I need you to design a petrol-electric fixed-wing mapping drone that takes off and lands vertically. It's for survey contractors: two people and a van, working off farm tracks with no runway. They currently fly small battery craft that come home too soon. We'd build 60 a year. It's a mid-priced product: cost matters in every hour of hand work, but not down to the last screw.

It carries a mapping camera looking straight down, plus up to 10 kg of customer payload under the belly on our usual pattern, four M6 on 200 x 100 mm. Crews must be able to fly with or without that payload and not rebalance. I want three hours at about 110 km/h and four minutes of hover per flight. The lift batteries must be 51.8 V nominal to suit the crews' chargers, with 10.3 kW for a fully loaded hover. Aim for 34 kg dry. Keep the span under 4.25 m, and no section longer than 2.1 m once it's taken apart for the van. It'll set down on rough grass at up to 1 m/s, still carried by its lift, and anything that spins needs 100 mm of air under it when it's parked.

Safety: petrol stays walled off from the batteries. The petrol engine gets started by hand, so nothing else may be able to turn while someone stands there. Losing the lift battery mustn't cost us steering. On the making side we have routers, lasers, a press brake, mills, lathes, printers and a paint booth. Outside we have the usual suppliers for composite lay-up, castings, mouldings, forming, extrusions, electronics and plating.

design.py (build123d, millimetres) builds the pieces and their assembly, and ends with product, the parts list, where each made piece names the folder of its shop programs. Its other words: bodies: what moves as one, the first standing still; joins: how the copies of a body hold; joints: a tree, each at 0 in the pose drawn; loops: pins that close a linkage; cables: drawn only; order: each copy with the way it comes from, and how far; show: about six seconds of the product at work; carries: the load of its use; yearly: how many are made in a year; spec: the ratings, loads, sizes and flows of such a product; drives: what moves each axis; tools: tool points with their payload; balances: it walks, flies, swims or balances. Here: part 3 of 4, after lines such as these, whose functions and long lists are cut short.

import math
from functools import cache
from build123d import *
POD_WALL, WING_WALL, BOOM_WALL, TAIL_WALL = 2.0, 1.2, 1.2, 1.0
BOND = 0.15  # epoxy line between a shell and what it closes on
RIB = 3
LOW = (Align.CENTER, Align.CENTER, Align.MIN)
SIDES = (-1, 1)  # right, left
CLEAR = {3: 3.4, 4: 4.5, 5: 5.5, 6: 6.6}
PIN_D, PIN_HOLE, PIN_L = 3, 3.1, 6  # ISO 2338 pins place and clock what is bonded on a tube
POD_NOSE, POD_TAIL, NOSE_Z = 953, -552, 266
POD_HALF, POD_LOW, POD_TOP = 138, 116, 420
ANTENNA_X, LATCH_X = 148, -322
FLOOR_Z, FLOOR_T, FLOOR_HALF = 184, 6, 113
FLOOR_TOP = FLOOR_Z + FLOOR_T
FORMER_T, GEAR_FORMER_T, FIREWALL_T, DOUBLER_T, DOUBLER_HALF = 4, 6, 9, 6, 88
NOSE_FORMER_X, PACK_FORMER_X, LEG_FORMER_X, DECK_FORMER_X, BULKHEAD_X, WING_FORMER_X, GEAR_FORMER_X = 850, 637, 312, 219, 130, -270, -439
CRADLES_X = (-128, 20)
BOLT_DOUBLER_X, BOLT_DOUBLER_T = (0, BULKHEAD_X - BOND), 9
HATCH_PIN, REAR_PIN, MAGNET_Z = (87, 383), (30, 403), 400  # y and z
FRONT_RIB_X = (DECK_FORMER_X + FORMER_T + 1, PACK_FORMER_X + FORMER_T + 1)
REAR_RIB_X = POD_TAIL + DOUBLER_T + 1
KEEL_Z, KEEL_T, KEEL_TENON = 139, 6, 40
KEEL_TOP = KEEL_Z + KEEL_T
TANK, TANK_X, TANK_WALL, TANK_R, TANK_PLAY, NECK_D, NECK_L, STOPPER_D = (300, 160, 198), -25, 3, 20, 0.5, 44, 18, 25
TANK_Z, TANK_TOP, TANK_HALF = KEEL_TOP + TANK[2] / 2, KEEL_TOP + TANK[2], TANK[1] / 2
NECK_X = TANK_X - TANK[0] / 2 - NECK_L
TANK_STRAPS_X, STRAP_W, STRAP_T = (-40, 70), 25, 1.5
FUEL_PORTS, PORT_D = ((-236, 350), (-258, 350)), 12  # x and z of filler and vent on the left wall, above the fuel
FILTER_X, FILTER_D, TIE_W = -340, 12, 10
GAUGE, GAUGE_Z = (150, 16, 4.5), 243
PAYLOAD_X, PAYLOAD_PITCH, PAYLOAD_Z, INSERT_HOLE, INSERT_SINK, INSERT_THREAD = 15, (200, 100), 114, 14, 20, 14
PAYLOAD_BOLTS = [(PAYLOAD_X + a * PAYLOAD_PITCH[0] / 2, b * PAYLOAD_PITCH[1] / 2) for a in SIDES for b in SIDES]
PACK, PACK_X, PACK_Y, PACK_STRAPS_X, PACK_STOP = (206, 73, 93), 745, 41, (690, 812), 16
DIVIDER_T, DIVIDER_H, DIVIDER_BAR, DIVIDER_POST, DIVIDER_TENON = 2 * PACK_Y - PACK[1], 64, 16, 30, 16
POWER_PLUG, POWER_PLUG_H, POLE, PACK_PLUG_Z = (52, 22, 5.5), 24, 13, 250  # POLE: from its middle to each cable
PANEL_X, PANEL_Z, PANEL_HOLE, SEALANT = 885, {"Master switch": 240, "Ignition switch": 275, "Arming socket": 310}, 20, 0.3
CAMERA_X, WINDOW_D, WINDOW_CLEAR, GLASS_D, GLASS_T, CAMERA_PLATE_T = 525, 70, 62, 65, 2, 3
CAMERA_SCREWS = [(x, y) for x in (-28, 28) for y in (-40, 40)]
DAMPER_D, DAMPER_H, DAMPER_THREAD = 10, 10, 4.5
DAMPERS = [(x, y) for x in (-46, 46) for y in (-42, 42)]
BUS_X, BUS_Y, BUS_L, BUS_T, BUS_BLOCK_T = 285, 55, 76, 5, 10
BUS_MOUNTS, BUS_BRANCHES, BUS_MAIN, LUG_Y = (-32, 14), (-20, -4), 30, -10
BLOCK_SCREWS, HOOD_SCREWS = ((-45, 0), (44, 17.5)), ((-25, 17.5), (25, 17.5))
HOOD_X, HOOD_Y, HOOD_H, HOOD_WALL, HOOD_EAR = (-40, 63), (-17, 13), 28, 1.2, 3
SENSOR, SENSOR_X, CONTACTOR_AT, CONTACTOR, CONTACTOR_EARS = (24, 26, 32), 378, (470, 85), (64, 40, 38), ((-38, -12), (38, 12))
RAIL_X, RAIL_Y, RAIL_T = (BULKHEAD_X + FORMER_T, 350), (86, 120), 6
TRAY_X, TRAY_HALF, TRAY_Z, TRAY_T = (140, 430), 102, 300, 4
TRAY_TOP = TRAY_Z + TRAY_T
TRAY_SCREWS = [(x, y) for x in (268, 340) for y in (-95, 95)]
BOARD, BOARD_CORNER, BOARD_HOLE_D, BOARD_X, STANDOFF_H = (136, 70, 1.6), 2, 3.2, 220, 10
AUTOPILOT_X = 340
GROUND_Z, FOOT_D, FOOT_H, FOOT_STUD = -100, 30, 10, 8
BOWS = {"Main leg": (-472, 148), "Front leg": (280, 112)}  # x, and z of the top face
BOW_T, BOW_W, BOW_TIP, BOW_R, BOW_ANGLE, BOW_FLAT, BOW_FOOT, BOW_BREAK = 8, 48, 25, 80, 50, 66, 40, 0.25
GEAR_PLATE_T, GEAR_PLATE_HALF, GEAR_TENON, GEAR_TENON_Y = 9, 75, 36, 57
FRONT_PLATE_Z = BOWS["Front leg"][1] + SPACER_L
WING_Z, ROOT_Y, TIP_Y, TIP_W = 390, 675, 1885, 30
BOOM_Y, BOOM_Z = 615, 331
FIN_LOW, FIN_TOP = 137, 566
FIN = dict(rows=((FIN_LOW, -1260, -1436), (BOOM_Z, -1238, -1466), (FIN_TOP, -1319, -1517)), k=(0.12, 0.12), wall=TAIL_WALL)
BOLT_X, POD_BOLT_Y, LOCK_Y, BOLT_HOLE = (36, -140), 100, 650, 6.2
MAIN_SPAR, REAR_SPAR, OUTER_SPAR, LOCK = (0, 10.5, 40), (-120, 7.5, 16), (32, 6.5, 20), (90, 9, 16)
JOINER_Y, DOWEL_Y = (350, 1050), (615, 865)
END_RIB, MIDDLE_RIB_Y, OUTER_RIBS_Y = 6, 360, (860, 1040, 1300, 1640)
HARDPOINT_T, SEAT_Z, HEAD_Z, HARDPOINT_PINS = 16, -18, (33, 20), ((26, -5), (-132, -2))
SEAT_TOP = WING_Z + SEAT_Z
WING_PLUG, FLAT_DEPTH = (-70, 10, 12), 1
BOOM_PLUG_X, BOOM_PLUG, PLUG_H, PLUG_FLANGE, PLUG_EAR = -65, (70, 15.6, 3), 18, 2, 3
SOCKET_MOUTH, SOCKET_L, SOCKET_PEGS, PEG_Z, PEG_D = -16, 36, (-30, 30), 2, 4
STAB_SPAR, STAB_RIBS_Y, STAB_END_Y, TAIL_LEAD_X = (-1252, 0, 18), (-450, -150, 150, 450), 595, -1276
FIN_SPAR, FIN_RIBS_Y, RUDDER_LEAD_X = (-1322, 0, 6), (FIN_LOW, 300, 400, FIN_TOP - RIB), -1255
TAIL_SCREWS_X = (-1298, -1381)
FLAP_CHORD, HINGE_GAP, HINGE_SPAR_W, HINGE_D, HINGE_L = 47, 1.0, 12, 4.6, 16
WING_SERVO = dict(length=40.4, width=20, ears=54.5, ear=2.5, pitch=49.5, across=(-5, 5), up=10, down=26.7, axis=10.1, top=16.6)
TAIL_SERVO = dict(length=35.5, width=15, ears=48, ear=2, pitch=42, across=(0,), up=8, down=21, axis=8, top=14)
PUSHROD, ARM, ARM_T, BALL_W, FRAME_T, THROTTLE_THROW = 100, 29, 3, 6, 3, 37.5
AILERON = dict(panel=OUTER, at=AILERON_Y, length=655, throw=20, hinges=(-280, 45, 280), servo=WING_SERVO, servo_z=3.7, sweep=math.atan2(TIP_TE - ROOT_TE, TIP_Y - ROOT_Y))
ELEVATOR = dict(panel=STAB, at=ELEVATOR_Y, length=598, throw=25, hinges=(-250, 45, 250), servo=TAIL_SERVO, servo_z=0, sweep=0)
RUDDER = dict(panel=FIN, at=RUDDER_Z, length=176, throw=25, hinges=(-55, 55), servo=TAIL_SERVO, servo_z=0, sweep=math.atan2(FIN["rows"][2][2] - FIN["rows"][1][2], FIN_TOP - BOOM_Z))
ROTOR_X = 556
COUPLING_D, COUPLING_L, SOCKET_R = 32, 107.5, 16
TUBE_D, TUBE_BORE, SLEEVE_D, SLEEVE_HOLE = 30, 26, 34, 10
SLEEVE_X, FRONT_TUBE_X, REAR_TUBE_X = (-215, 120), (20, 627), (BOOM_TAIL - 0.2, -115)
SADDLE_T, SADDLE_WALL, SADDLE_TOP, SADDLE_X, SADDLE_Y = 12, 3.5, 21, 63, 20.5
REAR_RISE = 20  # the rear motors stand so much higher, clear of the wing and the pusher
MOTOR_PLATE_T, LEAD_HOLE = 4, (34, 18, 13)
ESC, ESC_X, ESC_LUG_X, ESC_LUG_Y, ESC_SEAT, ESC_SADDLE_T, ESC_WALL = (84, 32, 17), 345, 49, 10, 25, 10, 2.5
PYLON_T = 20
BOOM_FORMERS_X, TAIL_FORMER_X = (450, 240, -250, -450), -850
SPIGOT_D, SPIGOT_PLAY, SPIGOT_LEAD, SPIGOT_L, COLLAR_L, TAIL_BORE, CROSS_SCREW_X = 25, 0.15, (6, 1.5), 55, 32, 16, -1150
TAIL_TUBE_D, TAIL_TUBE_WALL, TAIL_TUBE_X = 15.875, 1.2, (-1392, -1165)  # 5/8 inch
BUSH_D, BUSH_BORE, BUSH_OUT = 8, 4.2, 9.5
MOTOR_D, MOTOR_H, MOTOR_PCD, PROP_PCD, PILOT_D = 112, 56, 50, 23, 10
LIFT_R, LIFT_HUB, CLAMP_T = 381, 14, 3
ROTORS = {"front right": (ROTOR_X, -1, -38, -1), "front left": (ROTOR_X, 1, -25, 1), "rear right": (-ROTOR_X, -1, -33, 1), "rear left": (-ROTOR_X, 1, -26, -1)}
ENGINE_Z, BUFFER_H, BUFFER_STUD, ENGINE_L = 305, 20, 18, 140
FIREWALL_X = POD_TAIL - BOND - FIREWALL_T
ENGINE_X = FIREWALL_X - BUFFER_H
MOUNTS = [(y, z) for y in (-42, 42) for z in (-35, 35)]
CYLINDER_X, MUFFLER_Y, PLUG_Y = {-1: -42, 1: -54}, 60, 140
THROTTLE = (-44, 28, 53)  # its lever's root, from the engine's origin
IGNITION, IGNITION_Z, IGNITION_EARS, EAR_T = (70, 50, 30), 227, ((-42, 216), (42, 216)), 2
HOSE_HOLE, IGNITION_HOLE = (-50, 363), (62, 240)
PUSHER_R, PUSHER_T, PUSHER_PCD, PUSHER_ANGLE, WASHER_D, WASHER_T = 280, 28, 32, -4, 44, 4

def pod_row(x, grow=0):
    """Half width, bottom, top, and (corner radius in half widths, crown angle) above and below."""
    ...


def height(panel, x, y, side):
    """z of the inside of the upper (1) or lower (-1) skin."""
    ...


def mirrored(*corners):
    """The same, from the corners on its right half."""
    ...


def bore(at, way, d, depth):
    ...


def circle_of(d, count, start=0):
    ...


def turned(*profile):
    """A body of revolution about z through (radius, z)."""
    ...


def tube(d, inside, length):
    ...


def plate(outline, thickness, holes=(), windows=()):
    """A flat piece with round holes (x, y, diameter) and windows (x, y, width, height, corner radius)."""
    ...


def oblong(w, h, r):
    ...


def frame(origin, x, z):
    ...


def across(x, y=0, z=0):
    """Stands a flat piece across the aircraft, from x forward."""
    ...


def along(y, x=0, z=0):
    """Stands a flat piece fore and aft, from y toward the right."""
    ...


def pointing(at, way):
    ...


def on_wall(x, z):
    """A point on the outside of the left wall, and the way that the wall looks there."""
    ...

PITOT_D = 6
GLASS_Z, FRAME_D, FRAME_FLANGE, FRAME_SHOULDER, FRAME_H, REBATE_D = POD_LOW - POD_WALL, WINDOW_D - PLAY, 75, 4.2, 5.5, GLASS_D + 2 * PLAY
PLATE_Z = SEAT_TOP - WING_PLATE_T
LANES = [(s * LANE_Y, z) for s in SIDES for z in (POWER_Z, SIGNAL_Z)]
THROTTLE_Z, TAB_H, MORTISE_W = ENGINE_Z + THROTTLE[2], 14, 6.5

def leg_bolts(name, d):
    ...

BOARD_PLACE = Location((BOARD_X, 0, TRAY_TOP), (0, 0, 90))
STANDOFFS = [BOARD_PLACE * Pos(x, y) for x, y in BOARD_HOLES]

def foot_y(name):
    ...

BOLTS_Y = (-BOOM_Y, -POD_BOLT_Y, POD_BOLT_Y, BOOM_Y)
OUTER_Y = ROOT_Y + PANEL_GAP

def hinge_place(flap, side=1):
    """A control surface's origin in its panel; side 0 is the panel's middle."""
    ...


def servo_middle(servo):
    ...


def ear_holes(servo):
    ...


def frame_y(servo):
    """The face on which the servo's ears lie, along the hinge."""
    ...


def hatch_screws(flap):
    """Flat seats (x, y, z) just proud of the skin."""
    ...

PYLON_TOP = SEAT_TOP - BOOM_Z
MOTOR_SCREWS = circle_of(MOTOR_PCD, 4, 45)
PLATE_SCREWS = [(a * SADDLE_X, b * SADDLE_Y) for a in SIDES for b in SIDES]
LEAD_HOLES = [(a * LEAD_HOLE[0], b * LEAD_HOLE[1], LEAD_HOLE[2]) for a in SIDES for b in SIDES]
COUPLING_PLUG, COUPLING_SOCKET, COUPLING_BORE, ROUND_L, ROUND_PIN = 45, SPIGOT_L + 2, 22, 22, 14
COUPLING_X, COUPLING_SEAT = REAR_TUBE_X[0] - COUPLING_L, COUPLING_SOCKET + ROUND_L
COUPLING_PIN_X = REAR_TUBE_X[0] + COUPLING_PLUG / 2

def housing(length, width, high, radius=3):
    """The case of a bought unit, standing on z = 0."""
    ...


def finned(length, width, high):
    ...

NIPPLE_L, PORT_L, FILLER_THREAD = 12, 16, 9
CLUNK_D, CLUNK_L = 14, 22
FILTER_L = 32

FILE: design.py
PITOT_L, PITOT_NIPPLE = 1013 - NOSE_FORMER_X, (1.7, 8)  # nipples: from the axis, and their length


def make_pitot_tube():
    """One bore leads from the tip, the other from static holes behind it."""
    (off, long), static = PITOT_NIPPLE, PITOT_L - 25
    with BuildPart() as probe:
        add(turned((0, -2), (PITOT_D / 2, -2), (PITOT_D / 2, PITOT_L - 12), (1.6, PITOT_L), (1, PITOT_L), (1, static + 5), (0, static + 5)))
        add([bore((s * off, 0, -2), (0, 0, -1), 2, long) for s in SIDES])
        add([bore((s * off, 0, -2 - long), (0, 0, 1), 1.2, 2 + long + end) for s, end in ((1, static + 8), (-1, static + 1))], mode=Mode.SUBTRACT)
        add([bore((0, 0, static + 6.5), (1, 0, 0), 1, off), bore((-off, -PITOT_D, static), (0, 1, 0), 0.8, 2 * PITOT_D)], mode=Mode.SUBTRACT)
    return probe.part


def make_leg_foot():
    return turned((0, -FOOT_H), (FOOT_D / 2 - 3, -FOOT_H), (FOOT_D / 2, 0), (3, 0), (3, FOOT_STUD), (0, FOOT_STUD))


def make_controller():
    """Lugs' top face on z = 0, heat sink downward."""
    with BuildPart() as esc:
        with Locations(Location((0, 0, ESC_SEAT - TUBE_D / 2 - 0.5), (180, 0, 0))):
            add(finned(*ESC))
        with Locations((0, 0, -2.5)):
            add(plate(oblong(2 * ESC_LUG_X + 10, ESC[1] - 1, 4), 2.5, [(a * ESC_LUG_X, b * ESC_LUG_Y, CLEAR[3]) for a in SIDES for b in SIDES]))
    return esc.part


SHAFT_D, BEARING = 15, (28, 7)  # 6902
BEARINGS_Z = (2, 31)


def make_lift_motor_base():
    r = BEARING[0] / 2
    with BuildPart() as base:
        add(turned((r, 0), (46, 0), (50, 4), (50, 8), (18, 8), (18, 38), (r, 38), (r, 31), (r - 2, 31), (r - 2, 9), (r, 9)))
        add([bore((x, y, 0), (0, 0, 1), 4, 8) for x, y in MOTOR_SCREWS], mode=Mode.SUBTRACT)
        add([bore((*at, 0), (0, 0, 1), d, 8) for x, y, d in LEAD_HOLES for at in ((x, y), (y, x))], mode=Mode.SUBTRACT)  # leads and cooling air
    return base.part


def make_lift_motor_stator():
    with BuildPart() as stator:
        with BuildSketch(Plane.XY.offset(12)):
            Circle(35)
            with PolarLocations(41, 24):
                Rectangle(15, 7.5)  # wound teeth
            Circle(18, mode=Mode.SUBTRACT)
            with PolarLocations(26, 6):
                Circle(5, mode=Mode.SUBTRACT)
        extrude(amount=24)
    return stator.part


def make_lift_motor_bell():
    r = MOTOR_D / 2
    with BuildPart() as bell:
        add(turned((0, 2), (SHAFT_D / 2, 2), (SHAFT_D / 2, 38), (10, 38), (10, 45), (30, 44), (52, 37), (52, 6), (r - 1, 6), (r, 7), (r, 38), (r - 4, 42), (26, 50), (19, 51), (19, MOTOR_H), (PILOT_D / 2 - 0.02, MOTOR_H), (PILOT_D / 2 - 0.02, MOTOR_H + LIFT_HUB + 2), (0, MOTOR_H + LIFT_HUB + 2)))
        with BuildSketch(Plane.XY.offset(12)):
            with PolarLocations(50.8, 28):
                Rectangle(3.2, 8.5)  # magnets
        extrude(amount=24)
        with BuildSketch(Plane.XY.offset(36.5)):
            with PolarLocations(38, 6):
                Trapezoid(26, 16, 66, rotation=90)  # vents between the spokes
        extrude(amount=20, mode=Mode.SUBTRACT)
        add([bore((x, y, MOTOR_H), (0, 0, -1), 4, 9.5) for x, y in circle_of(PROP_PCD, 4)], mode=Mode.SUBTRACT)
    return bell.part


def make_servo_case(servo):
    """The ears' underside lies on z = 0, and the output turns about z."""
    with BuildPart() as case:
        with Locations((servo_middle(servo), 0, -servo["down"])):
            add(housing(servo["length"], servo["width"], servo["up"] + servo["down"], 1))
        add(plate(oblong(servo["ears"], servo["width"], 1.5).moved(Pos(servo_middle(servo), 0)), servo["ear"], [(x, y, 3.3) for x, y in ear_holes(servo)]))
        with Locations((0, 0, servo["up"])):
            Cylinder(5.5, 1.5, align=LOW)
        add(bore((0, 0, servo["up"] - 6), (0, 0, 1), 6, 10), mode=Mode.SUBTRACT)
    return case.part


def lever(root):
    """An arm along +y with an M3 thread at its end."""
    return plate(mirrored((root, -root, root - 0.1), (root, 3, 0), (4, ARM, 0), (4, ARM + 4, 3.9)), ARM_T, [(0, ARM, 3)])


def make_servo_output(servo):
    """25-tooth shaft with its aluminium arm."""
    with BuildPart() as output:
        with Locations((0, 0, servo["top"] - ARM_T)):
            add(lever(5))
        add(bore((0, 0, servo["up"] - 6), (0, 0, 1), 5.9, servo["top"] - servo["up"] + 7))
    return output.part


LINK_L, LINK_THREAD, BALL_R = 21, 11, 4


def make_link_eye():
    """The ball's bore runs along y, the shank along +x."""
    with BuildPart() as eye:
        Cylinder(5.5, 4.4, rotation=(90, 0, 0))
        add(bore((4.6, 0, 0), (1, 0, 0), 5.4, LINK_L - 4.6))
        add(bore((LINK_L, 0, 0), (-1, 0, 0), 3, LINK_THREAD), mode=Mode.SUBTRACT)
        Sphere(BALL_R + 0.03, rotation=(90, 0, 0), mode=Mode.SUBTRACT)
    return eye.part


def make_link_ball():
    with BuildPart() as ball:
        Sphere(BALL_R, rotation=(90, 0, 0))
        Box(10, BALL_W, 10, mode=Mode.INTERSECT)
        Cylinder(1.52, 10, rotation=(90, 0, 0), mode=Mode.SUBTRACT)
    return ball.part


def make_hinge_fork():
    with BuildPart() as fork:
        Sphere(2.2, rotation=(90, 0, 0))
        add(bore((0, 0, 0), (1, 0, 0), 3.4, 3))
        add(bore((2.6, 0, 0), (1, 0, 0), HINGE_D - 0.1, HINGE_L - 2.6))
        with Locations((-0.5, 0, 0)):
            Box(5.2, 1.5, 6, mode=Mode.SUBTRACT)
        Cylinder(0.6, 3, rotation=(90, 0, 0))
    return fork.part


def make_hinge_eye():
    with BuildPart() as eye:
        Cylinder(1.8, 1.4, rotation=(90, 0, 0))
        with Locations((-1.8, 0, 0)):
            Box(3, 1.4, 3)
        add(bore((-2.8, 0, 0), (-1, 0, 0), HINGE_D - 0.1, HINGE_L - 2.8))
        Cylinder(0.63, 3, rotation=(90, 0, 0), mode=Mode.SUBTRACT)
    return eye.part


def make_engine_buffer():
    """Tapped at z = 0, with a stud beyond its other end."""
    return turned((0, 6), (3, 6), (3, 0), (12.5, 0), (12.5, BUFFER_H), (3, BUFFER_H), (3, BUFFER_H + BUFFER_STUD), (0, BUFFER_H + BUFFER_STUD))


CASE_R, CASE_L, CRANK_D = 34, 122, 17


def make_crankcase():
    """The mounting face lies on x = 0, and the crank points to -x."""
    with BuildPart() as case:
        with Locations(frame((0, 0, 0), (0, 1, 0), (-1, 0, 0))):
            add(plate(oblong(100, 86, 8), 6, windows=[(s * 43, 0, 20, 40, 8) for s in SIDES]))
            add(turned((0, 6), (CASE_R, 6), (CASE_R, 84), (26, 92), (19, CASE_L), (0, CASE_L)))
        add([bore((0, y, z), (-1, 0, 0), 14, BUFFER_STUD + 4) for y, z in MOUNTS])
        for s in SIDES:
            with Locations((CYLINDER_X[s], s * 25, 0)):
                Box(54, 30, 54)
        with Locations((THROTTLE[0], 0, CASE_R - 6)):
            Box(40, 40, 16, align=(Align.CENTER, Align.CENTER, Align.CENTER))  # reed block
        with Locations((-CASE_L + 8, 0, -22)):
            Box(14, 12, 10)  # Hall sensor
        add([bore((0, y, z), (-1, 0, 0), 6, BUFFER_STUD + 2) for y, z in MOUNTS] + [bore((-CASE_L, 0, 0), (1, 0, 0), CRANK_D + 0.06, 60)], mode=Mode.SUBTRACT)
    return case.part


def make_engine_cylinder():
    """From its foot outward along z."""
    with BuildPart() as cylinder:
        add(turned((0, 0), (26, 0), (26, 74), (20, 80), (0, 80)))
        for n in range(12):
            with BuildSketch(Plane.XY.offset(14 + 5.5 * n)):
                RectangleRounded(72 - max(n - 9, 0) * 5, 70, 14)
            extrude(amount=2)
    return cylinder.part


def make_spark_plug_cap():
    with BuildPart() as cap:
        add(turned((0, 0), (8, 0), (8, 6), (10, 7), (10, 27), (7, 31), (0, 31)))
        add(bore((0, 0, PLUG_Y - 120), (0, -1, 0), 13, 28))
    return cap.part


def make_muffler():
    """Its flange lies on z = 0, on top of a cylinder; the outlet stands upright under a rain cap."""
    with BuildPart() as muffler:
        with Locations((-22, 0, 26)):
            Cylinder(20, 84, rotation=(0, 90, 0))
        fillet(muffler.edges().filter_by(GeomType.CIRCLE), 5)
        Box(30, 22, 12, align=LOW)
        with Locations((4, 0, 0)):
            add(turned((0, 30), (13, 30), (13, 108), (21, 108), (21, 114), (17, 124), (8, 130), (0, 130)))
        add(bore((4, -15, 97), (0, 1, 0), 16, 30), mode=Mode.SUBTRACT)
    return muffler.part


CARB_NIPPLE = (24, -10, 22)

def make_carburettor():
    """The throttle shaft runs along y through the origin."""
    low = CASE_R + 2 - THROTTLE[2]
    with BuildPart() as carb:
        with Locations((0, 0, low)):
            add(housing(38, 36, 30))
        add(turned((0, 12), (11, 12), (11, 16), (14, 23), (0, 23)))
        add(bore((0, -18, 0), (0, -1, 0), 26, 4))  # diaphragm cover
        x, y, z = CARB_NIPPLE
        add([bore((19, y, z - NIPPLE_L - 5), (1, 0, 0), 7, x - 15), bore(CARB_NIPPLE, (0, 0, -1), 4, NIPPLE_L + 5)])  # fuel elbow
        add([bore((0, 0, low + 3), (0, 0, 1), 18, 60), bore((0, -14, 0), (0, 1, 0), 5.06, 40)], mode=Mode.SUBTRACT)
    return carb.part


def make_throttle_shaft():
    with BuildPart() as shaft:
        add(bore((0, -14, 0), (0, 1, 0), 5, 14 + THROTTLE[1]))
        Cylinder(8.5, 1, rotation=(0, 45, 0))  # butterfly
        with Locations(along(THROTTLE[1] + ARM_T / 2)):
            add(lever(5))
    return shaft.part


def make_crank_hub():
    """z points aft from the propeller's seat: 10 pilot, 6 x M5."""
    nose, pilot = CASE_L + 1 - ENGINE_L, PILOT_D / 2 - 0.02
    with BuildPart() as hub:
        add(turned((0, nose - 60), (CRANK_D / 2, nose - 60), (CRANK_D / 2, nose), (20, nose), (23, nose + 4), (23, 0), (pilot, 0), (pilot, PUSHER_T + WASHER_T + 3), (0, PUSHER_T + WASHER_T + 3)))
        add([bore((x, y, 0), (0, 0, -1), 5, 11) for x, y in circle_of(PUSHER_PCD, 6)], mode=Mode.SUBTRACT)
    return hub.part


# ---------------------------------------------------------------- assembly

PLACES, BODIES, JOINS, JOINTS, LOOPS, DRIVES, CABLES = {}, {"airframe": []}, [], [], [], [], []
SCREWS = {}
FORE, AFT, LEFT, RIGHT, UP, DOWN = (Vector(v) for v in ((1, 0, 0), (-1, 0, 0), (0, 1, 0), (0, -1, 0), (0, 0, 1), (0, 0, -1)))
HOME, STANCE = Location(), Pos(0, 0, -GROUND_Z)
HAND = {-1: "right", 1: "left"}


def xyz(vector):
    return [round(value, 4) for value in Vector(vector)]


def turn_with(place, way):
    return (place * Pos(way)).position - place.position


def join(kind, copies, others):
    JOINS.extend([a, b, kind] for a in listed(copies) for b in listed(others))


def listed(things):
    return things if isinstance(things, list) else [things]


class Bench:
    """A group that is built aside, in a frame of its own; it keeps the order in which its pieces go in."""

    def __init__(self, name, base=HOME, steps=None):
        self.name, self.base, self.steps = name, base, [] if steps is None else steps

    def within(self, place):
        return Bench(self.name, self.base * place, self.steps)

    def aside(self, name):
        return Bench(f"{self.name} {name}", self.base)

    def point(self, at):
        return (STANCE * self.base * Pos(at)).position

    def copy(self, name, place=HOME, body=None):
        PLACES.setdefault(name, []).append(STANCE * self.base * place)
        copy = f"{name}-{len(PLACES[name])}"
        if body:
            BODIES.setdefault(body, []).append(copy)
        return copy

    def step(self, copies, *moves, **how):
        """The moves lead from the copies' place outward."""
        moves = [turn_with(self.base, move) for move in moves]
        if len(moves) == 1:
            how |= {"from": xyz(moves[0].normalized()), "travel": round(moves[0].length)}
        elif moves:
            how |= {"path": [xyz(move) for move in moves]}
        self.steps.append({"put": listed(copies), **how})

    def put(self, name, places=HOME, *moves, glue=None, body=None, **how):
        copies = [self.copy(name, place, body) for place in listed(places)]
        self.step(copies, *moves, **how)
        join("glue", copies, glue or [])
        return copies if isinstance(places, list) else copies[0]

    def fit(self, group, *moves, **how):
        self.steps.append({"group": group.name, "steps": group.steps})
        self.step("@" + group.name, *moves, **how)

    def screws(self, kind, d, length, seats, out, body=None):
        """Screws whose heads bear at seats and look along out."""
        name = f"{kind.capitalize()} screw M{d}x{length}"
        SCREWS[name] = (kind, d, length)
        return self.put(name, [pointing(seat, out) for seat in seats], out * (length + 5), body=body)

    def hinge(self, name, on, at, axis, throw=None):
        place = {"at": xyz(self.point(at)), "axis": xyz(turn_with(self.base, axis))}
        JOINTS.append({"name": name, "type": "hinge", "on": on, "moves": name, **place, **({"range": [-throw, throw]} if throw else {})})

    def lead(self, d, colour, *corners, finish=None):
        """A cable or hose from corner to corner, bent at 3.3 diameters."""
        points = [self.point(corner) for corner in corners]
        ways = [(b - a).normalized() for a, b in zip(points, points[1:])]
        through = [(points[0], ways[0])]
        for point, before, after in zip(points[1:], ways, ways[1:]):
            back = 3.3 * d * math.tan(math.radians(before.get_angle(after)) / 2)
            through += [(point - before * back, before), (point + after * back, after)]
        through.append((points[-1], ways[-1]))
        kept = [stop for n, stop in enumerate(through) if n == 0 or (stop[0] - through[n - 1][0]).length > 0.5]
        CABLES.append({"d": d, "finish": finish or f"{colour} rubber", "through": [["airframe", xyz(point), xyz(way)] for point, way in kept]})


def rib_at(y, thickness, side=1):
    """A rib from the span y outward."""
    return along(side * (y + thickness / 2) + thickness / 2)


def spanwise(spar, y0, y1):
    """A tube from y0 to y1."""
    return pointing((spar[0], min(y0, y1), spar[1]), LEFT)


# Linkages are put together in the frame of their control surface
ROD_Y, ROD_L = (ARM_T + BALL_W) / 2, 76


def fit_servo(bench, name, flap, way, hand=1, turn=0):
    """hand -1 mirrors it along the hinge; gives the seats of its screws."""
    servo = flap["servo"]
    size = "Wing" if servo is WING_SERVO else "Tail"
    place = Location((PUSHROD, hand * frame_y(servo), flap["servo_z"]), (-90 * hand, 0, 0))
    drive = [bench.copy(f"{size} servo case", place * Rot(0, 0, turn)), bench.copy(f"{size} servo output", place * Rot(0, 0, 90 - 90 * hand), f"{name} servo")]
    bench.step(drive, way * 45)
    bench.hinge(f"{name} servo", "airframe", (PUSHROD, 0, flap["servo_z"]), LEFT, flap["throw"])
    DRIVES.append({"joint": f"{name} servo", "by": drive, **SERVO_RATING[size]})
    return [(place * Rot(0, 0, turn) * Pos(x, y, servo["ear"])).position for x, y in ear_holes(servo)]


SERVO_RATING = {"Wing": dict(rated=1.1, peak=3.2, speed=460), "Tail": dict(rated=0.8, peak=2.4, speed=400)}


def fit_pushrod(bench, name, z, hand, *moves):
    out = LEFT * hand
    ends = Vector(0, hand * ROD_Y, -ARM), Vector(PUSHROD, hand * ROD_Y, z - ARM)
    way = (ends[1] - ends[0]).normalized()
    rod = bench.aside(f"{name} pushrod")
    rod.put("Pushrod", pointing((ends[0] + ends[1]) / 2 + way * ROD_L / 2, way), body=f"{name} rod")
    for end, inward, body in zip(ends, (way, -way), (name, f"{name} servo")):
        rod.put("Nut M3", frame(end + inward * LINK_L, LEFT, inward), inward * -15, body=f"{name} rod")
        place = frame(end, inward, inward.cross(LEFT))
        rod.step([rod.copy("Link eye", place, f"{name} rod"), rod.copy("Link ball", place, body)], inward * -15)
    bench.fit(rod, *moves or [out * 20])
    for end, body in zip(ends, (name, f"{name} servo")):
        bench.screws("button", 3, 10, [end + out * BALL_W / 2], out, body)
    bench.hinge(name, "airframe", (0, 0, 0), LEFT)
    bench.hinge(f"{name} rod", f"{name} servo", ends[1], LEFT)
    LOOPS.append({"between": [f"{name} rod", name], "at": xyz(bench.point(ends[0])), "axis": xyz(turn_with(bench.base, LEFT))})


def fit_surface(bench, name, flap, pieces, spar, hand=1):
    """The servo on its hatch, the surface on its hinge points, and the pushrod between them."""
    surface_piece, horn_piece, hatch_piece = pieces
    hatch = bench.aside(f"{name} servo")
    hatch.put(hatch_piece)
    hatch.put("Short tapping screw", [pointing(ear, LEFT * hand) for ear in fit_servo(hatch, name, flap, UP, hand)], LEFT * hand * 15)
    bench.fit(hatch, DOWN * 40)
    bench.put("Short tapping screw", [pointing((x, hand * y, z), DOWN) for x, y, z in hatch_screws(flap)], DOWN * 15)

    group = bench.aside(name)
    surface = group.put(surface_piece, body=name)
    group.put(horn_piece, along(ARM_T / 2), DOWN * 12, glue=surface, body=name)
    for y in flap["hinges"]:
        fork, eye = group.copy("Hinge fork", Pos(0, y, 0)), group.copy("Hinge eye", Pos(0, y, 0), name)
        group.step([fork, eye], FORE * 20)
        join("glue", fork, spar)
        join("glue", eye, surface)
    bench.fit(group, AFT * 70)
    fit_pushrod(bench, name, flap["servo_z"], hand)


ENGINE = Pos(ENGINE_X, 0, ENGINE_Z)
THROTTLE_PLACE = frame((ENGINE * Pos(THROTTLE)).position, FORE, DOWN)
PUSHER_PLACE = frame((ENGINE_X - ENGINE_L, 0, ENGINE_Z), UP, AFT) * Rot(0, 0, PUSHER_ANGLE)
CYLINDER_Y, HEAD_Y, FIN_HALF = 40, 120, 35
WASHER_4, WASHER_6 = 1, 1.6


PORTS = dict(zip(("Filler valve", "Vent valve"), (on_wall(*port) for port in FUEL_PORTS)))
FILTER_AT = Vector(FILTER_X, 0, FLOOR_TOP + FILTER_D / 2)
CLIP_W, HOSE_ON = 4, 10
NIPPLES = {  # the tip of each, and the way its hose leaves
    **{name: (Vector(NECK_X - 5 - NIPPLE_L, y, TANK_Z - z), AFT) for name, (y, z) in zip(("feed", "vent", "fill"), circle_of(14, 3, 90))},
    **{name: (at - out * (PORT_L + NIPPLE_L), -out) for name, (at, out) in PORTS.items()},
    **{name: (FILTER_AT + way * (FILTER_L / 2 + NIPPLE_L), way) for name, way in (("filter inlet", FORE), ("filter outlet", AFT))},
    "carburettor": (Vector(ENGINE_X + THROTTLE[0], 0, THROTTLE_Z) + Vector(CARB_NIPPLE), UP),
}


def fit_clips(bench, owner, *nipples):
    for tip, way in map(NIPPLES.get, nipples):
        join("clamp", bench.put("Hose clip", pointing(tip - way * (CLIP_W + HOSE_ON) / 2, way), way * 15), owner)


def build_power_unit():
    unit, inside = Bench("power unit"), POD_TAIL - BOND
    firewall = unit.put("Firewall", across(FIREWALL_X))
    doubler = unit.put("Firewall doubler", across(inside), FORE * 20, glue=firewall)
    join("press", unit.put("Firewall grommet", [pointing((FIREWALL_X, *at), AFT) for at in (HOSE_HOLE, IGNITION_HOLE)], AFT * 15), firewall)
    unit.put("Ignition box", frame((FIREWALL_X, 0, IGNITION_Z), LEFT, AFT), AFT * 20)
    unit.screws("cap", 4, 20, [(FIREWALL_X - EAR_T, *at) for at in IGNITION_EARS], AFT)
    for name, x in (("Large washer M4", inside), ("Lock nut M4", inside + WASHER_4)):
        unit.put(name, [pointing((x, *at), FORE) for at in IGNITION_EARS], FORE * 20)
    linkage = unit.within(THROTTLE_PLACE)
    linkage.put("Throttle servo frame", along(frame_y(TAIL_SERVO)), FORE * 20, glue=firewall)
    linkage.screws("button", 3, 6, fit_servo(linkage, "throttle", dict(servo=TAIL_SERVO, servo_z=0, throw=THROTTLE_THROW), LEFT, turn=180), LEFT)

    engine = unit.aside("engine").within(ENGINE)
    case, hub = engine.copy("Crankcase"), engine.copy("Crank hub", ENGINE.inverse() * PUSHER_PLACE, "pusher")
    carb = Pos(THROTTLE[0], 0, THROTTLE[2])
    parts = [case, hub, engine.copy("Carburettor", carb), engine.copy("Throttle shaft", carb, "throttle")]
    for s, x in CYLINDER_X.items():
        parts += [engine.copy(name, frame((x, s * y, 0), AFT * s, LEFT * s)) for name, y in (("Cylinder", CYLINDER_Y), ("Spark plug cap", HEAD_Y))]
        parts.append(engine.copy("Muffler", Pos(x, s * MUFFLER_Y, FIN_HALF)))
    engine.step(parts)
    fit_clips(engine.within(ENGINE.inverse()), parts[2], "carburettor")
    engine.put("Engine buffer", [pointing((BUFFER_H, y, z), AFT) for y, z in MOUNTS], FORE * 25)
    unit.fit(engine, AFT * 30)
    unit.put("Washer M6", [pointing((POD_TAIL - BOND, y, ENGINE_Z + z), FORE) for y, z in MOUNTS], FORE * 80)
    unit.screws("cap", 6, 16, [(POD_TAIL - BOND + WASHER_6, y, ENGINE_Z + z) for y, z in MOUNTS], FORE)
    fit_pushrod(linkage, "throttle", 0, 1, LEFT * 0.5, UP * 3, FORE * 150)
    unit.within(PUSHER_PLACE).hinge("pusher", "airframe", (0, 0, 0), UP)
    DRIVES.append({"joint": "pusher", "by": [case, hub], "rated": 9, "peak": 10.9, "speed": 7000 * 6})
    return unit, firewall, doubler


PAD_H = 4
HEADING_AT = (LATCH_X, -50, SEAT_TOP)  # a second receiver gives the heading, as the lift currents would blind a compass
UNITS = {  # size, and place on the avionics tray
    "Servo converter": ((70, 40, 18), (320, 62, TRAY_TOP)),
    "Avionics converter": ((50, 30, 14), (395, 62, TRAY_TOP)),
    "Telemetry radio": ((66, 50, 16), (315, -62, TRAY_TOP)),
    "Satellite receiver": ((56, 56, 16), (395, -62, TRAY_TOP)),
    "Airspeed sensor": ((26, 20, 12), (412, 0, TRAY_TOP)),
}


def fit_tray(pod):
    group = Bench("avionics")
    tray = group.put("Avionics tray", Pos(0, 0, TRAY_Z))
    group.put("Standoff", STANDOFFS, UP * 20)
    group.screws("button", 3, 8, [p.position + DOWN * TRAY_T for p in STANDOFFS], DOWN)
    group.put("Servo board", Pos(0, 0, STANDOFF_H) * BOARD_PLACE, UP * 20)
    group.screws("button", 3, 6, [p.position + UP * (STANDOFF_H + BOARD[2]) for p in STANDOFFS], UP)
    pad = group.put("Autopilot pad", Pos(AUTOPILOT_X, 0, TRAY_TOP), UP * 20, glue=tray)
    group.put("Autopilot", Pos(AUTOPILOT_X, 0, TRAY_TOP + PAD_H), UP * 20, glue=pad)
    for name, (_, at) in UNITS.items():
        group.put(name, Pos(at), UP * 20, glue=tray)
    pod.fit(group, FORE * 90, UP * 140)
    pod.put("Medium tapping screw", [Pos(x, y, TRAY_TOP) for x, y in TRAY_SCREWS], UP * 18)


CLUNK = (TANK_X, 0, KEEL_TOP + TANK_WALL + CLUNK_D / 2)


def fit_fuel_system(pod, floor, keel, wall):
    """The tank comes out again with the wing off, the filter under the rear hatch."""
    for name, (at, out) in PORTS.items():
        port = pod.aside(name.lower())
        fit_clips(port, port.put(name, pointing(at, out), glue=wall), name)
        pod.fit(port, out * 35)
    at, out = PORTS["Filler valve"]
    pod.put("Filler plug", pointing(at + out * 2, out), out * 12)

    strainer = Bench("fuel filter")
    body = strainer.put("Fuel filter", pointing(FILTER_AT, AFT))
    fit_clips(strainer, body, "filter inlet", "filter outlet")
    pod.fit(strainer, UP * 60, AFT * 50, UP * 200)
    tank = Bench("tank")
    shell = tank.put("Fuel tank", Pos(TANK_X, 0, TANK_Z))
    tank.put("Fuel clunk", pointing(CLUNK, FORE), UP * (TANK_Z - CLUNK[2]), AFT * 220)
    # The stopper is swelled by its own screw, and the clunk hangs free on its hose
    stopper = tank.put("Tank stopper", frame((NECK_X, 0, TANK_Z), LEFT, AFT), AFT * 25)
    join("press", stopper, shell)
    fit_clips(tank, stopper, "feed", "vent", "fill")
    pod.fit(tank, UP * 300)
    for name, xs, held in (("Tank strap", TANK_STRAPS_X, [shell, keel]), ("Filter strap", [FILTER_X], [body, floor])):
        join("tie", pod.put(name, [across(x) for x in xs], in_place="wound"), held)


def fit_lift_circuit(pod, floor):
    for s in SIDES:
        bus = pod.within(Pos(BUS_X, s * BUS_Y, FLOOR_TOP))
        top = BUS_BLOCK_T + BUS_T
        bus.put("Bus block", HOME, UP * 250)
        bus.put("Long tapping screw", [Pos(x, y, BUS_BLOCK_T) for x, y in BLOCK_SCREWS], UP * 20)
        bus.put("Bus bar", Pos(0, 0, BUS_BLOCK_T), UP * 250)
        bus.put("Medium tapping screw", [Pos(x, 0, top) for x in BUS_MOUNTS], UP * 18)
        bus.put("Branch lug", [Location((x, 0, top), (0, 0, -90)) for x in BUS_BRANCHES], UP * 250)
        bus.put("Main lug", Pos(BUS_MAIN, 0, top), UP * 250)
        bus.screws("cap", 5, 8, [(x, 0, top + 2) for x in (*BUS_BRANCHES, BUS_MAIN)], UP)
        bus.put("Bus hood", Pos(0, 0, BUS_BLOCK_T), UP * 250)
        bus.put("Short tapping screw", [Pos(x, y, BUS_BLOCK_T + HOOD_EAR) for x, y in HOOD_SCREWS], UP * 15)
    pod.put("Current sensor", Pos(SENSOR_X, -BUS_Y, FLOOR_TOP), UP * 250, glue=floor)
    switch = pod.within(Pos(*CONTACTOR_AT, FLOOR_TOP))
    switch.put("Contactor", HOME, UP * 250)
    switch.put("Short tapping screw", [Pos(x, y, EAR_T) for x, y in CONTACTOR_EARS], UP * 15)


def fit_camera(pod, sides):
    """It comes out upward with its plate, by four screws."""
    mount = Bench("camera", Pos(CAMERA_X, 0, FLOOR_TOP + DAMPER_H))
    mount.put("Camera plate")
    mount.put("Camera", Pos(0, 0, CAMERA_PLATE_T), UP * 90)
    mount.screws("button", 3, 8, [(x, y, 0) for x, y in CAMERA_SCREWS], DOWN)
    ring = pod.put("Window frame", Pos(CAMERA_X, 0, GLASS_Z), UP * 320, glue=sides)
    pod.put("Window glass", Pos(CAMERA_X, 0, GLASS_Z), DOWN * 20, glue=ring)
    pod.fit(mount, UP * 320)
    pod.within(mount.base).screws("button", 3, 6, [(x, y, CAMERA_PLATE_T) for x, y in DAMPERS], UP)


def fit_gear_plate(pod, name, leg, z, *moves):
    group = Bench(name.lower(), Pos(0, 0, z))
    ply = group.put(name)
    group.put("Gear nut plate", [pointing((x, y, GEAR_PLATE_T), DOWN) for x, y, _ in leg_bolts(leg, 0)], UP * 15, glue=ply)
    pod.fit(group, *moves)
    return ply


def fit_wing_plate(pod):
    group = Bench("wing seat")
    ply = group.put("Wing plate", Pos(0, 0, PLATE_Z))
    under = PLATE_Z - BOLT_DOUBLER_T
    doublers = group.put("Wing bolt doubler", [Location((0, 0, PLATE_Z), (180, 0, 0)), Pos(0, 0, under)], DOWN * 15, glue=ply)
    for s, doubler in zip(SIDES, doublers):
        group.put("Wing nut plate", Pos(BOLT_X[0], s * POD_BOLT_Y, under), DOWN * 15, glue=doubler)
    group.put("Wing nut plate", [Pos(BOLT_X[1], s * POD_BOLT_Y, PLATE_Z) for s in SIDES], DOWN * 15, glue=ply)
    group.put("Boom plug", [Pos(BOOM_PLUG_X, s * POD_BOLT_Y, SEAT_TOP) for s in SIDES], UP * 25, glue=ply)
    group.put("Hatch post", Pos(LATCH_X, 0, SEAT_TOP), UP * 20)
    group.screws("cap", 4, 20, [(LATCH_X, 0, PLATE_Z)], DOWN)
    group.put("Satellite receiver", Pos(HEADING_AT), UP * 20, glue=ply)
    pod.fit(group, UP * 80)
    return ply, doublers


def build_pod():
    pod, frames = Bench("pod"), []
    floor = pod.put("Floor", Pos(0, 0, FLOOR_Z))

    def slide_on(name, x, *others):
        frames.append(pod.put(name, across(x), FORE * (NOSE_FORMER_X + 25 - x), glue=[floor, *others]))
        return frames[-1]

    gear_former = pod.put("Gear former", across(GEAR_FORMER_X), AFT * 130, glue=floor)
    frames.append(gear_former)
    rear_plate = fit_gear_plate(pod, "Rear gear plate", "Main leg", FLOOR_TOP, AFT * 130)
    join("glue", rear_plate, [floor, gear_former])
    under_wing = [slide_on("Wing former", WING_FORMER_X), *(slide_on("Tank cradle", x) for x in CRADLES_X)]
    keel = pod.put("Keel plate", Pos(0, 0, KEEL_Z), FORE * 200, glue=under_wing[1:])
    under_wing.append(slide_on("Fuel bulkhead", BULKHEAD_X, keel))
    pod.put("Fuel gauge", frame((BULKHEAD_X, 0, GAUGE_Z), UP, AFT), UP * 220, glue=frames[-1])
    join("press", pod.put("Bulkhead grommet", [pointing((BULKHEAD_X + FORMER_T, *lane), FORE) for lane in LANES], FORE * 15), frames[-1])
    wing_plate, bolt_doublers = fit_wing_plate(pod)
    join("glue", wing_plate, [gear_former, *under_wing])
    join("glue", bolt_doublers, under_wing[-2:])
    upper_bulkhead = pod.put("Upper bulkhead", across(BULKHEAD_X), UP * 60, glue=wing_plate)
    frames.append(upper_bulkhead)
    deck_former = slide_on("Deck former", DECK_FORMER_X, wing_plate)
    front_plate = fit_gear_plate(pod, "Front gear plate", "Front leg", FRONT_PLATE_Z, FORE * 10, DOWN * 60)
    join("glue", front_plate, deck_former)
    leg_former = slide_on("Leg former", LEG_FORMER_X, front_plate)
    slide_on("Pack former", PACK_FORMER_X)
    nose_former = slide_on("Nose former", NOSE_FORMER_X)
    pod.put("Pack divider", along(DIVIDER_T / 2, sum(PACK_STRAPS_X) / 2, FLOOR_TOP), UP * 250, glue=floor)
    fit_lift_circuit(pod, floor)
    for s, place in zip(SIDES, (Location((0, -RAIL_Y[1], TRAY_Z), (180, 0, 0)), Pos(0, RAIL_Y[1], TRAY_Z - RAIL_T))):
        pod.put("Tray rail", place, RIGHT * s * 40, FORE * 100, UP * 140, glue=[under_wing[-1], deck_former, leg_former])
    pod.put("Camera damper", [Pos(CAMERA_X + x, y, FLOOR_TOP) for x, y in DAMPERS], UP * 30)
    pod.screws("button", 3, 10, [(CAMERA_X + x, y, FLOOR_Z) for x, y in DAMPERS], DOWN)
    catch = pod.put("Magnet", across(DECK_FORMER_X + FORMER_T - 2.55, 0, MAGNET_Z), FORE * 20, glue=deck_former)

    sides = [pod.put(f"Pod side {HAND[s]}", HOME, LEFT * s * 160, glue=[*frames, wing_plate, bolt_doubler]) for s, bolt_doubler in zip(SIDES, bolt_doublers)]
    join("glue", *sides)
    for end in ("Rear", "Front"):
        pod.put(f"{end} keel strip", HOME, DOWN * 80, glue=sides)
    unit, firewall, doubler = build_power_unit()
    pod.fit(unit, AFT * 90)
    join("glue", [firewall, doubler], [*sides, rear_plate, wing_plate])
    pod.put("Pitot tube", frame((NOSE_FORMER_X, 0, NOSE_Z), UP, FORE), FORE * 120, glue=nose_former)
    pod.put("Payload insert", [Pos(x, y, PAYLOAD_Z) for x, y in PAYLOAD_BOLTS], UP * 320, glue=keel)

    for name, z in PANEL_Z.items():
        at, out = on_wall(PANEL_X, z)
        pod.put(name, frame(at + out * SEALANT, UP, out), out * 25, glue=sides[1])
    at, out = on_wall(PANEL_X, PANEL_Z["Arming socket"])
    pod.put("Arming plug", pointing(at + out * (SEALANT + 2), out), out * 15)

    for name, (x, top) in BOWS.items():
        bolts = [Vector(*bolt[:2], top) for bolt in leg_bolts(name, 0)]
        pod.put("Leg spacer", [Pos(p) for p in bolts], DOWN * 60)
        pod.put(name, Pos(x, 0, top), DOWN * 30)
        pod.screws("cap", 6, 60, [p + DOWN * BOW_T for p in bolts], DOWN)
        pod.put("Main foot", [Pos(x, s * foot_y(name), GROUND_Z + FOOT_H) for s in SIDES], DOWN * 15)

    deck = Bench("antenna deck")
    top = deck.put("Antenna deck")
    deck.put("Antenna seal", Pos(ANTENNA_X, 0, POD_TOP + POD_WALL), UP * 20)
    deck.put("Antenna", Pos(ANTENNA_X, 0, POD_TOP + POD_WALL + SEAL_T), UP * 20)
    under = POD_TOP - 0.15  # the washer's rim meets the crown here
    deck.put("Large washer M6", pointing((ANTENNA_X, 0, under), DOWN), DOWN * 15)
    deck.put("Thin nut M6", pointing((ANTENNA_X, 0, under - WASHER_6), DOWN), DOWN * 15)
    pod.fit(deck, UP * 30)
    join("glue", top, [*sides, deck_former, upper_bulkhead])
    fit_fuel_system(pod, floor, keel, sides[1])
    fit_camera(pod, sides)
    fit_tray(pod)
    return pod, floor, catch


WING = Pos(0, 0, WING_Z)
HARDPOINT_PIN_L = HARDPOINT_T + 2 * RIB


def plug_place(y, side):
    """Of a wing's plug or socket, with its flat down."""
    return frame((WING_PLUG[0], side * y, WING_PLUG[1]), AFT * side, LEFT * side)


def build_centre_wing():
    wing = Bench("centre wing", WING)
    main = wing.put("Main spar", spanwise(MAIN_SPAR, -ROOT_Y, ROOT_Y))
    ends = [wing.put("Centre end rib", rib_at(ROOT_Y - END_RIB, END_RIB), LEFT * 20, glue=main)]
    rear = wing.put("Rear spar", spanwise(REAR_SPAR, -ROOT_Y, ROOT_Y), RIGHT * 20, glue=ends)
    ribs = []
    for y in sorted([*BOLTS_Y, -MIDDLE_RIB_Y, MIDDLE_RIB_Y], reverse=True):
        off = RIGHT * (y + ROOT_Y + 35)
        if y not in BOLTS_Y:
            ribs.append(wing.put("Centre rib", along(y + RIB / 2), off, glue=[main, rear]))
            continue
        ribs.append(wing.put("Centre rib", along(y + HARDPOINT_T / 2 + RIB), off, glue=[main, rear]))
        held = [wing.put(name, along(y + HARDPOINT_T / 2), off, glue=[spar, ribs[-1]]) for name, spar in (("Front hardpoint", main), ("Rear hardpoint", rear))]
        held.append(wing.put("Boom socket", frame((BOOM_PLUG_X, y, SOCKET_MOUTH), FORE, DOWN), off, glue=ribs[-1]))
        ribs.append(wing.put("Centre rib", along(y - HARDPOINT_T / 2), off, glue=[main, rear, *held]))
        for (x, z), block in zip(HARDPOINT_PINS, held):
            wing.put("Hardpoint pin", pointing((x, y - HARDPOINT_PIN_L / 2, z), LEFT), RIGHT * 30, glue=block)
    ends.insert(0, wing.put("Centre end rib", rib_at(ROOT_Y - END_RIB, END_RIB, -1), RIGHT * 20, glue=[main, rear]))
    for s, end, rib in zip(SIDES, ends, (ribs[-1], ribs[0])):
        wing.put("Lock socket", frame((LOCK[0], s * ROOT_Y, LOCK[1]), UP, RIGHT * s), LEFT * s * 60, glue=[end, rib])
        wing.put("Wing socket", plug_place(ROOT_Y, s), LEFT * s * 30, glue=end)
    lower = wing.put("Centre lower skin", HOME, DOWN * 40, glue=[*ribs, *ends])
    nose = wing.put("Centre nose strip", HOME, UP * 50, glue=lower)
    wing.put("Centre upper skin", HOME, UP * 60, glue=[*ribs, *ends, lower, nose])
    return wing


OUTER_SPAR_END = TIP_Y + 7


def build_outer_wing(s):
    wing, hand, out = Bench(f"{HAND[s]} wing", WING), HAND[s], LEFT * s
    root = wing.put("Root rib", rib_at(OUTER_Y, END_RIB, s))
    wing.put("Lock pin", frame((LOCK[0], s * (OUTER_Y + END_RIB), LOCK[1]), UP, -out), out * 50, glue=root)
    wing.put("Wing plug", plug_place(OUTER_Y, s), out * 30, glue=root)
    tubes = {end: wing.put(name, spanwise(spar, s * start, s * end), out * (OUTER_Y + 20 - start), glue=root) for name, spar, (start, end) in (("Wing joiner", MAIN_SPAR, JOINER_Y), ("Wing dowel", REAR_SPAR, DOWEL_Y), ("Outer spar", OUTER_SPAR, (OUTER_Y, OUTER_SPAR_END)))}
    ribs = [wing.put(f"Wing rib {letter}", rib_at(y, END_RIB if letter == "B" else RIB, s), out * (OUTER_SPAR_END + 10 - y), glue=[t for end, t in tubes.items() if end > y]) for letter, y in zip("ABCD", OUTER_RIBS_Y)]
    flap = wing.within(hinge_place(AILERON, s))
    spar = flap.put("Aileron spar", HOME, AFT * 20, glue=ribs[2:])
    mount = flap.put(f"Aileron servo bay {hand}", HOME, UP * 40, glue=spar)
    lower = wing.put(f"Wing lower skin {hand}", HOME, DOWN * 50, glue=[root, *ribs, spar, mount])
    nose = wing.put(f"Wing nose strip {hand}", HOME, UP * 50, glue=lower)
    upper = wing.put(f"Wing upper skin {hand}", HOME, UP * 50, glue=[root, *ribs, spar, mount, lower, nose])
    wing.put(f"Wing tip {hand}", Pos(0, s * TIP_Y, 0), out * 25, glue=[lower, upper])
    fit_surface(flap, f"{hand} aileron", AILERON, ("Aileron", "Aileron horn", f"Aileron servo hatch {hand}"), spar, s)
    return wing


def rotor_seat(x):
    """The top of a pair of saddles, in its boom."""
    return Pos(x, 0, SADDLE_TOP + REAR_RISE * (x < 0))


def fit_motor(boom, name, x, angle):
    mount = boom.aside(name).within(rotor_seat(x))
    seat_plate = mount.put("Motor plate")
    join("press", mount.put("Motor grommet", [pointing((a, b, 0), DOWN) for a, b, _ in LEAD_HOLES if a * x > 0], DOWN * 10), seat_plate)
    motor = mount.within(Pos(0, 0, MOTOR_PLATE_T))
    stator, bell = motor.copy("Lift motor stator"), motor.copy("Lift motor bell", Rot(0, 0, angle), f"{name} rotor")
    motor.step([motor.copy("Lift motor base"), stator, bell, *(motor.copy("Lift motor bearing", Pos(0, 0, z)) for z in BEARINGS_Z)], UP * 20)
    mount.screws("sunk", 4, 10, [(x, y, 0) for x, y in MOTOR_SCREWS], DOWN)
    boom.fit(mount, UP * 30)
    boom.within(rotor_seat(x)).screws("cap", 4, 12, [(x, y, MOTOR_PLATE_T) for x, y in PLATE_SCREWS], UP)
    motor.hinge(f"{name} rotor", "airframe", (0, 0, MOTOR_H), UP)
    DRIVES.append({"joint": f"{name} rotor", "by": [stator, bell], "rated": 5, "peak": 8.8, "speed": 5200 * 6})


def boom_place(side):
    return Pos(0, side * BOOM_Y, BOOM_Z)


TAIL_PLUG_D, PLUG_PIN_R = TAIL_BORE - 0.2, 12
RING_PINS = {  # x of each, the way out of the tube, and the radius of the pin's outer end
    "Pylon block": (BOLT_X, LEFT, TUBE_D / 2 + SADDLE_WALL),
    "Controller saddle": ([e * ESC_X + end * ESC_LUG_X for e in SIDES for end in SIDES], UP, TUBE_D / 2 + ESC_WALL),
    "Motor saddle": ([ROTOR_X + end * SADDLE_X for end in SIDES], DOWN, TUBE_D / 2 + SADDLE_WALL),
    "Rear motor saddle": ([-ROTOR_X + end * SADDLE_X for end in SIDES], DOWN, TUBE_D / 2 + SADDLE_WALL),
    "Tail coupling": ([COUPLING_PIN_X], DOWN, TUBE_D / 2),
}


def fit_pin(bench, x, way, radius, ring):
    bench.put("Locating pin", pointing(FORE * x + way * (radius - PIN_L), way), way * 15, glue=ring)


def boom_tube(span):
    """Its maker drills it for the pins."""
    with BuildPart() as spine:
        add(tube(TUBE_D, TUBE_BORE, span[1] - span[0]))
        add([bore((0, 0, x - span[0]), (way.Y, way.Z, 0), PIN_HOLE, TUBE_D) for xs, way, _ in RING_PINS.values() for x in xs if span[0] < x < span[1]], mode=Mode.SUBTRACT)
    return spine.part


def build_boom(s):
    boom = Bench(f"{HAND[s]} boom", boom_place(s))
    sleeve = boom.put("Boom sleeve", across(SLEEVE_X[0]))
    blocks = [boom.put("Pylon block", across(x - PYLON_T / 2), off * 110, glue=sleeve) for x, off in zip(BOLT_X, (FORE, AFT))]
    holder = boom.put("Plug holder", Pos(BOOM_PLUG_X, 0, 0), UP * 20, glue=sleeve)
    boom.put("Boom plug", Pos(BOOM_PLUG_X, 0, PYLON_TOP), UP * 25, glue=holder)
    formers = []
    for name, span, off, block, bolt in zip(("Front boom tube", "Rear boom tube"), (FRONT_TUBE_X, REAR_TUBE_X), (FORE, AFT), blocks, BOLT_X):
        spine = boom.put(name, across(span[0]), off * 110, glue=sleeve)
        fit_pin(boom, bolt, *RING_PINS["Pylon block"][1:], block)
        rings = [(x, "Boom former", across(x)) for x in BOOM_FORMERS_X] + [(TAIL_FORMER_X, "Boom tail former", across(TAIL_FORMER_X))]
        rings += [(x, "Controller saddle", Rot(180, 0, 0) * across(x - ESC_SADDLE_T / 2)) for x in RING_PINS["Controller saddle"][0]]
        rings += [(x, mount, across(x - SADDLE_T / 2)) for mount in ("Motor saddle", "Rear motor saddle") for x in RING_PINS[mount][0]]
        for x, ring, place in sorted((r for r in rings if r[0] * off.X > 0), key=lambda r: abs(r[0])):
            copy = boom.put(ring, place, off * (max(map(abs, span)) - abs(x) + 20), glue=spine)
            if ring in RING_PINS:
                fit_pin(boom, x, *RING_PINS[ring][1:], copy)
            else:
                formers.append(copy)
        boom.put("Lift controller", Pos(off.X * ESC_X, 0, -ESC_SEAT), DOWN * 30)
        boom.screws("button", 3, 8, [(off.X * ESC_X + a * ESC_LUG_X, b * ESC_LUG_Y, -ESC_SEAT - 2.5) for a in SIDES for b in SIDES], DOWN)
    coupling = boom.put("Tail coupling", frame((COUPLING_X, 0, 0), DOWN, FORE), AFT * 55, glue=spine)
    fit_pin(boom, COUPLING_PIN_X, *RING_PINS["Tail coupling"][1:], coupling)
    boom.put("Tail socket", frame((COUPLING_X + COUPLING_SOCKET, 0, 0), DOWN, AFT), AFT * 90, glue=coupling)
    fit_pin(boom, COUPLING_X + COUPLING_SOCKET + ROUND_PIN, DOWN, PLUG_PIN_R, coupling)
    join("glue", *[boom.put(f"Boom shell {HAND[half]}", HOME, LEFT * half * 45, glue=formers) for half in SIDES])
    for name, (x, side, angle, _) in ROTORS.items():
        if side == s:
            fit_motor(boom, name, x, angle)
    return boom

def build_fin(s):
    fin, hand = Bench(f"{HAND[s]} fin", boom_place(s)), HAND[s]
    stub = fin.put("Tail tube", across(TAIL_TUBE_X[0]))
    spigot = fin.put("Tail spigot", frame((COUPLING_X, 0, 0), DOWN, FORE), FORE * 45, glue=stub)
    fin.put("Tail plug", frame((COUPLING_X + SPIGOT_L, 0, 0), DOWN, AFT), FORE * 30, glue=spigot)
    fit_pin(fin, COUPLING_X + SPIGOT_L - ROUND_PIN, DOWN, PLUG_PIN_R, spigot)
    fin.put("Tail bush", [pointing((x, s * (STAB_END_Y - BOOM_Y), 0), LEFT * s) for x in TAIL_SCREWS_X], RIGHT * s * 30, glue=stub)
    panel = fin.within(along(0, 0, -BOOM_Z))
    spar = panel.put("Fin spar", spanwise(FIN_SPAR, *FIN_SPAR_Y), LEFT * 210, glue=stub)
    ribs = [panel.put(f"Fin {name} rib", rib_at(FIN_RIBS_Y[n], RIB), off, glue=spar) for name, n, off in (("lower", 1, RIGHT * 180), ("bottom", 0, RIGHT * 20), ("upper", 2, LEFT * 20))]
    flap = panel.within(hinge_place(RUDDER))
    post = flap.put("Rudder spar", HOME, AFT * 20)
    mount = flap.put("Rudder servo bay", HOME, UP * 30, glue=post)
    inside = [*ribs, post, mount, spigot]
    right = panel.put("Fin skin right", HOME, UP * 40, glue=inside)
    inside.append(panel.put("Fin top rib", rib_at(FIN_RIBS_Y[3], RIB), LEFT * 20, glue=right))
    left = panel.put("Fin skin left", HOME, DOWN * 50, glue=[*inside, right])
    if s > 0:
        panel.put("Hole plug", pointing((TAIL_LEAD_X, BOOM_Z, HOLE_PLUG_Z), DOWN), DOWN * 10, glue=left)
    fit_surface(flap, f"{hand} rudder", RUDDER, ("Rudder", "Tail horn", "Rudder servo hatch"), post)
    return fin


FIN_SPAR_Y = (FIN_LOW, 425)
HOLE_PLUG_Z = height(FIN, TAIL_LEAD_X, BOOM_Z, -1)
SEAL_FREE, SEAL_T = 1.25, 1  # rubber washers, squeezed by a fifth


def build_tail():
    tail = Bench("tail", Pos(0, 0, BOOM_Z))
    tube_spar = tail.put("Stabiliser spar", spanwise(STAB_SPAR, -STAB_END_Y, STAB_END_Y))
    ribs = [tail.put("Stabiliser rib", along(y + RIB / 2), LEFT * (STAB_END_Y + 20 - y), glue=tube_spar) for y in STAB_RIBS_Y]
    spar = tail.put("Elevator spar", hinge_place(ELEVATOR, 0), AFT * 20, glue=ribs)
    inside = [*ribs, spar, *(tail.put("Stabiliser end rib", rib_at(STAB_END_Y - END_RIB, END_RIB, s), LEFT * s * 20, glue=[tube_spar, spar]) for s in SIDES)]
    join("press", tail.put("Rib grommet", pointing((TAIL_LEAD_X, END_RIB - STAB_END_Y, 0), LEFT), LEFT * 15), inside[-2])
    flaps = {f"{HAND[s]} elevator": tail.within(hinge_place(ELEVATOR, s)) for s in SIDES}
    inside += [flap.put("Elevator servo bay", HOME, UP * 30, glue=spar) for flap in flaps.values()]
    lower = tail.put("Stabiliser lower skin", HOME, DOWN * 50, glue=inside)
    nose = tail.put("Stabiliser nose strip", HOME, UP * 40, glue=lower)
    tail.put("Stabiliser upper skin", HOME, UP * 40, glue=[*inside, lower, nose])
    for name, flap in flaps.items():
        fit_surface(flap, name, ELEVATOR, ("Elevator", "Tail horn", "Elevator servo hatch"), spar)
    for s in SIDES:
        tail.fit(build_fin(s), LEFT * s * 30)
        tail.screws("button", 4, 35, [(x, s * (BOOM_Y + BUSH_OUT), 0) for x in TAIL_SCREWS_X], LEFT * s)
    return tail


HATCH_PIN_L = 10


def build_hatch(name, piece, ribs, pin):
    hatch = Bench(name)
    top = hatch.put(piece)
    for rib, x in ribs:
        copy = hatch.put(rib, across(x), DOWN * 50, glue=top)
        hatch.put("Hatch pin", [across(x + FORMER_T - HATCH_PIN_L, s * pin[0], pin[1]) for s in SIDES], AFT * 8, glue=copy)
    return hatch, copy


def fit_propellers(craft):
    for name, (x, side, angle, turns) in ROTORS.items():
        seat_face, body = craft.within(boom_place(side) * rotor_seat(x) * Location((0, 0, MOTOR_PLATE_T + MOTOR_H), (0, 0, angle))), f"{name} rotor"
        seat_face.put("Lift propeller " + ("CCW" if turns > 0 else "CW"), HOME, UP * 30, body=body)
        seat_face.put("Propeller clamp", Pos(0, 0, LIFT_HUB), UP * 20, body=body)
        seat_face.screws("cap", 4, 25, [(x, y, LIFT_HUB + CLAMP_T) for x, y in circle_of(PROP_PCD, 4)], UP, body)
    hub = craft.within(PUSHER_PLACE)
    hub.put("Pusher propeller", Location((0, 0, PUSHER_T / 2), (180, 0, 0)), UP * 50, body="pusher")
    hub.put("Pusher washer", Pos(0, 0, PUSHER_T), UP * 20, body="pusher")
    hub.screws("cap", 5, 40, [(x, y, PUSHER_T + WASHER_T) for x, y in circle_of(PUSHER_PCD, 6)], UP, "pusher")


def fit_wing_bolts(craft, ys, front_length, rear_head="button"):
    for x, z, length, head in zip(BOLT_X, HEAD_Z, (front_length, 50), ("button", rear_head)):
        craft.screws(head, 6, length, [(x, y, WING_Z + z) for y in ys], UP)


def build_aircraft():
    craft, floor, catch = build_pod()
    packs = [craft.put("Battery pack", Pos(PACK_X, s * PACK_Y, FLOOR_TOP), UP * 65, AFT * 160, UP * 180) for s in SIDES]
    small = [craft.put("Control battery", Pos(PACK_STRAPS_X[1], s * PACK_Y, FLOOR_TOP + PACK[2]), AFT * 260, UP * 160) for s in SIDES]
    for name, x, held in zip(("Pack strap", "Control strap"), PACK_STRAPS_X, (packs, small)):
        join("tie", craft.put(name, across(x), in_place="wound"), [*held, floor])
    for s, pack in zip(SIDES, packs):
        join("press", craft.put("Pack plug", frame((PACK_X - PACK[0] / 2, s * PACK_Y, PACK_PLUG_Z), UP, AFT), AFT * 20), pack)
    hatch, rib = build_hatch("front hatch", "Front hatch", zip(("Hatch front rib", "Hatch rear rib"), FRONT_RIB_X[::-1]), HATCH_PIN)
    join("magnet", hatch.put("Magnet", across(FRONT_RIB_X[0] - 0.5, 0, MAGNET_Z), AFT * 10, glue=rib), catch)
    craft.fit(hatch, FORE * 8, UP * 60)
    hatch, _ = build_hatch("rear hatch", "Rear hatch", [("Rear hatch rib", REAR_RIB_X)], REAR_PIN)
    craft.fit(hatch, FORE * 8, UP * 60)
    latch = Location((LATCH_X, 0, pod_row(LATCH_X, POD_WALL)[2]), (0, 0, 90))
    craft.put("Latch seal", latch, UP * 20)
    craft.put("Hatch latch", latch * Pos(0, 0, SEAL_T), UP * 20)

    # The wing plugs into the pod, and each boom into the wing, as they are bolted up
    craft.fit(build_centre_wing(), UP * 80)
    fit_wing_bolts(craft, [s * POD_BOLT_Y for s in SIDES], 70)
    for s in SIDES:
        craft.fit(build_boom(s), DOWN * 90)
        fit_wing_bolts(craft, [s * BOOM_Y], 60, "cap")
    craft.fit(build_tail(), AFT * 80)
    craft.screws("button", 4, 8, [(CROSS_SCREW_X, s * BOOM_Y, BOOM_Z - COUPLING_D / 2) for s in SIDES], DOWN)
    for s in SIDES:
        craft.fit(build_outer_wing(s), LEFT * s * 350)
        craft.screws("cap", 4, 12, [(LOCK[0], s * LOCK_Y, WING_Z + LOCK[1] + LOCK[2] / 2)], UP)
    fit_propellers(craft)
    return craft


AIRCRAFT = build_aircraft()

# ---------------------------------------------------------------- cables and hoses

BOARD_FRONT, BOARD_REAR, PLUGS_Z = BOARD_X + BOARD[1] / 2, BOARD_X - BOARD[1] / 2, TRAY_TOP + STANDOFF_H + 6
# y of each plug on the board's rear and front edge
REAR_PLUGS = {name: 49 - 14 * n for n, name in enumerate(("ignition", "throttle", "left aileron", "left rudder", "left elevator", "right elevator", "right rudder", "right aileron"))}
FRONT_PLUGS = {"supply": 48, "ignition switch": -29}
AUTOPILOT_FRONT, AUTOPILOT_REAR, AUTOPILOT_Z = AUTOPILOT_X + 42, AUTOPILOT_X - 42, TRAY_TOP + PAD_H + 5
POD_PLUG_Z, PACK_BACK = SEAT_TOP - PLUG_H, PACK_X - PACK[0] / 2
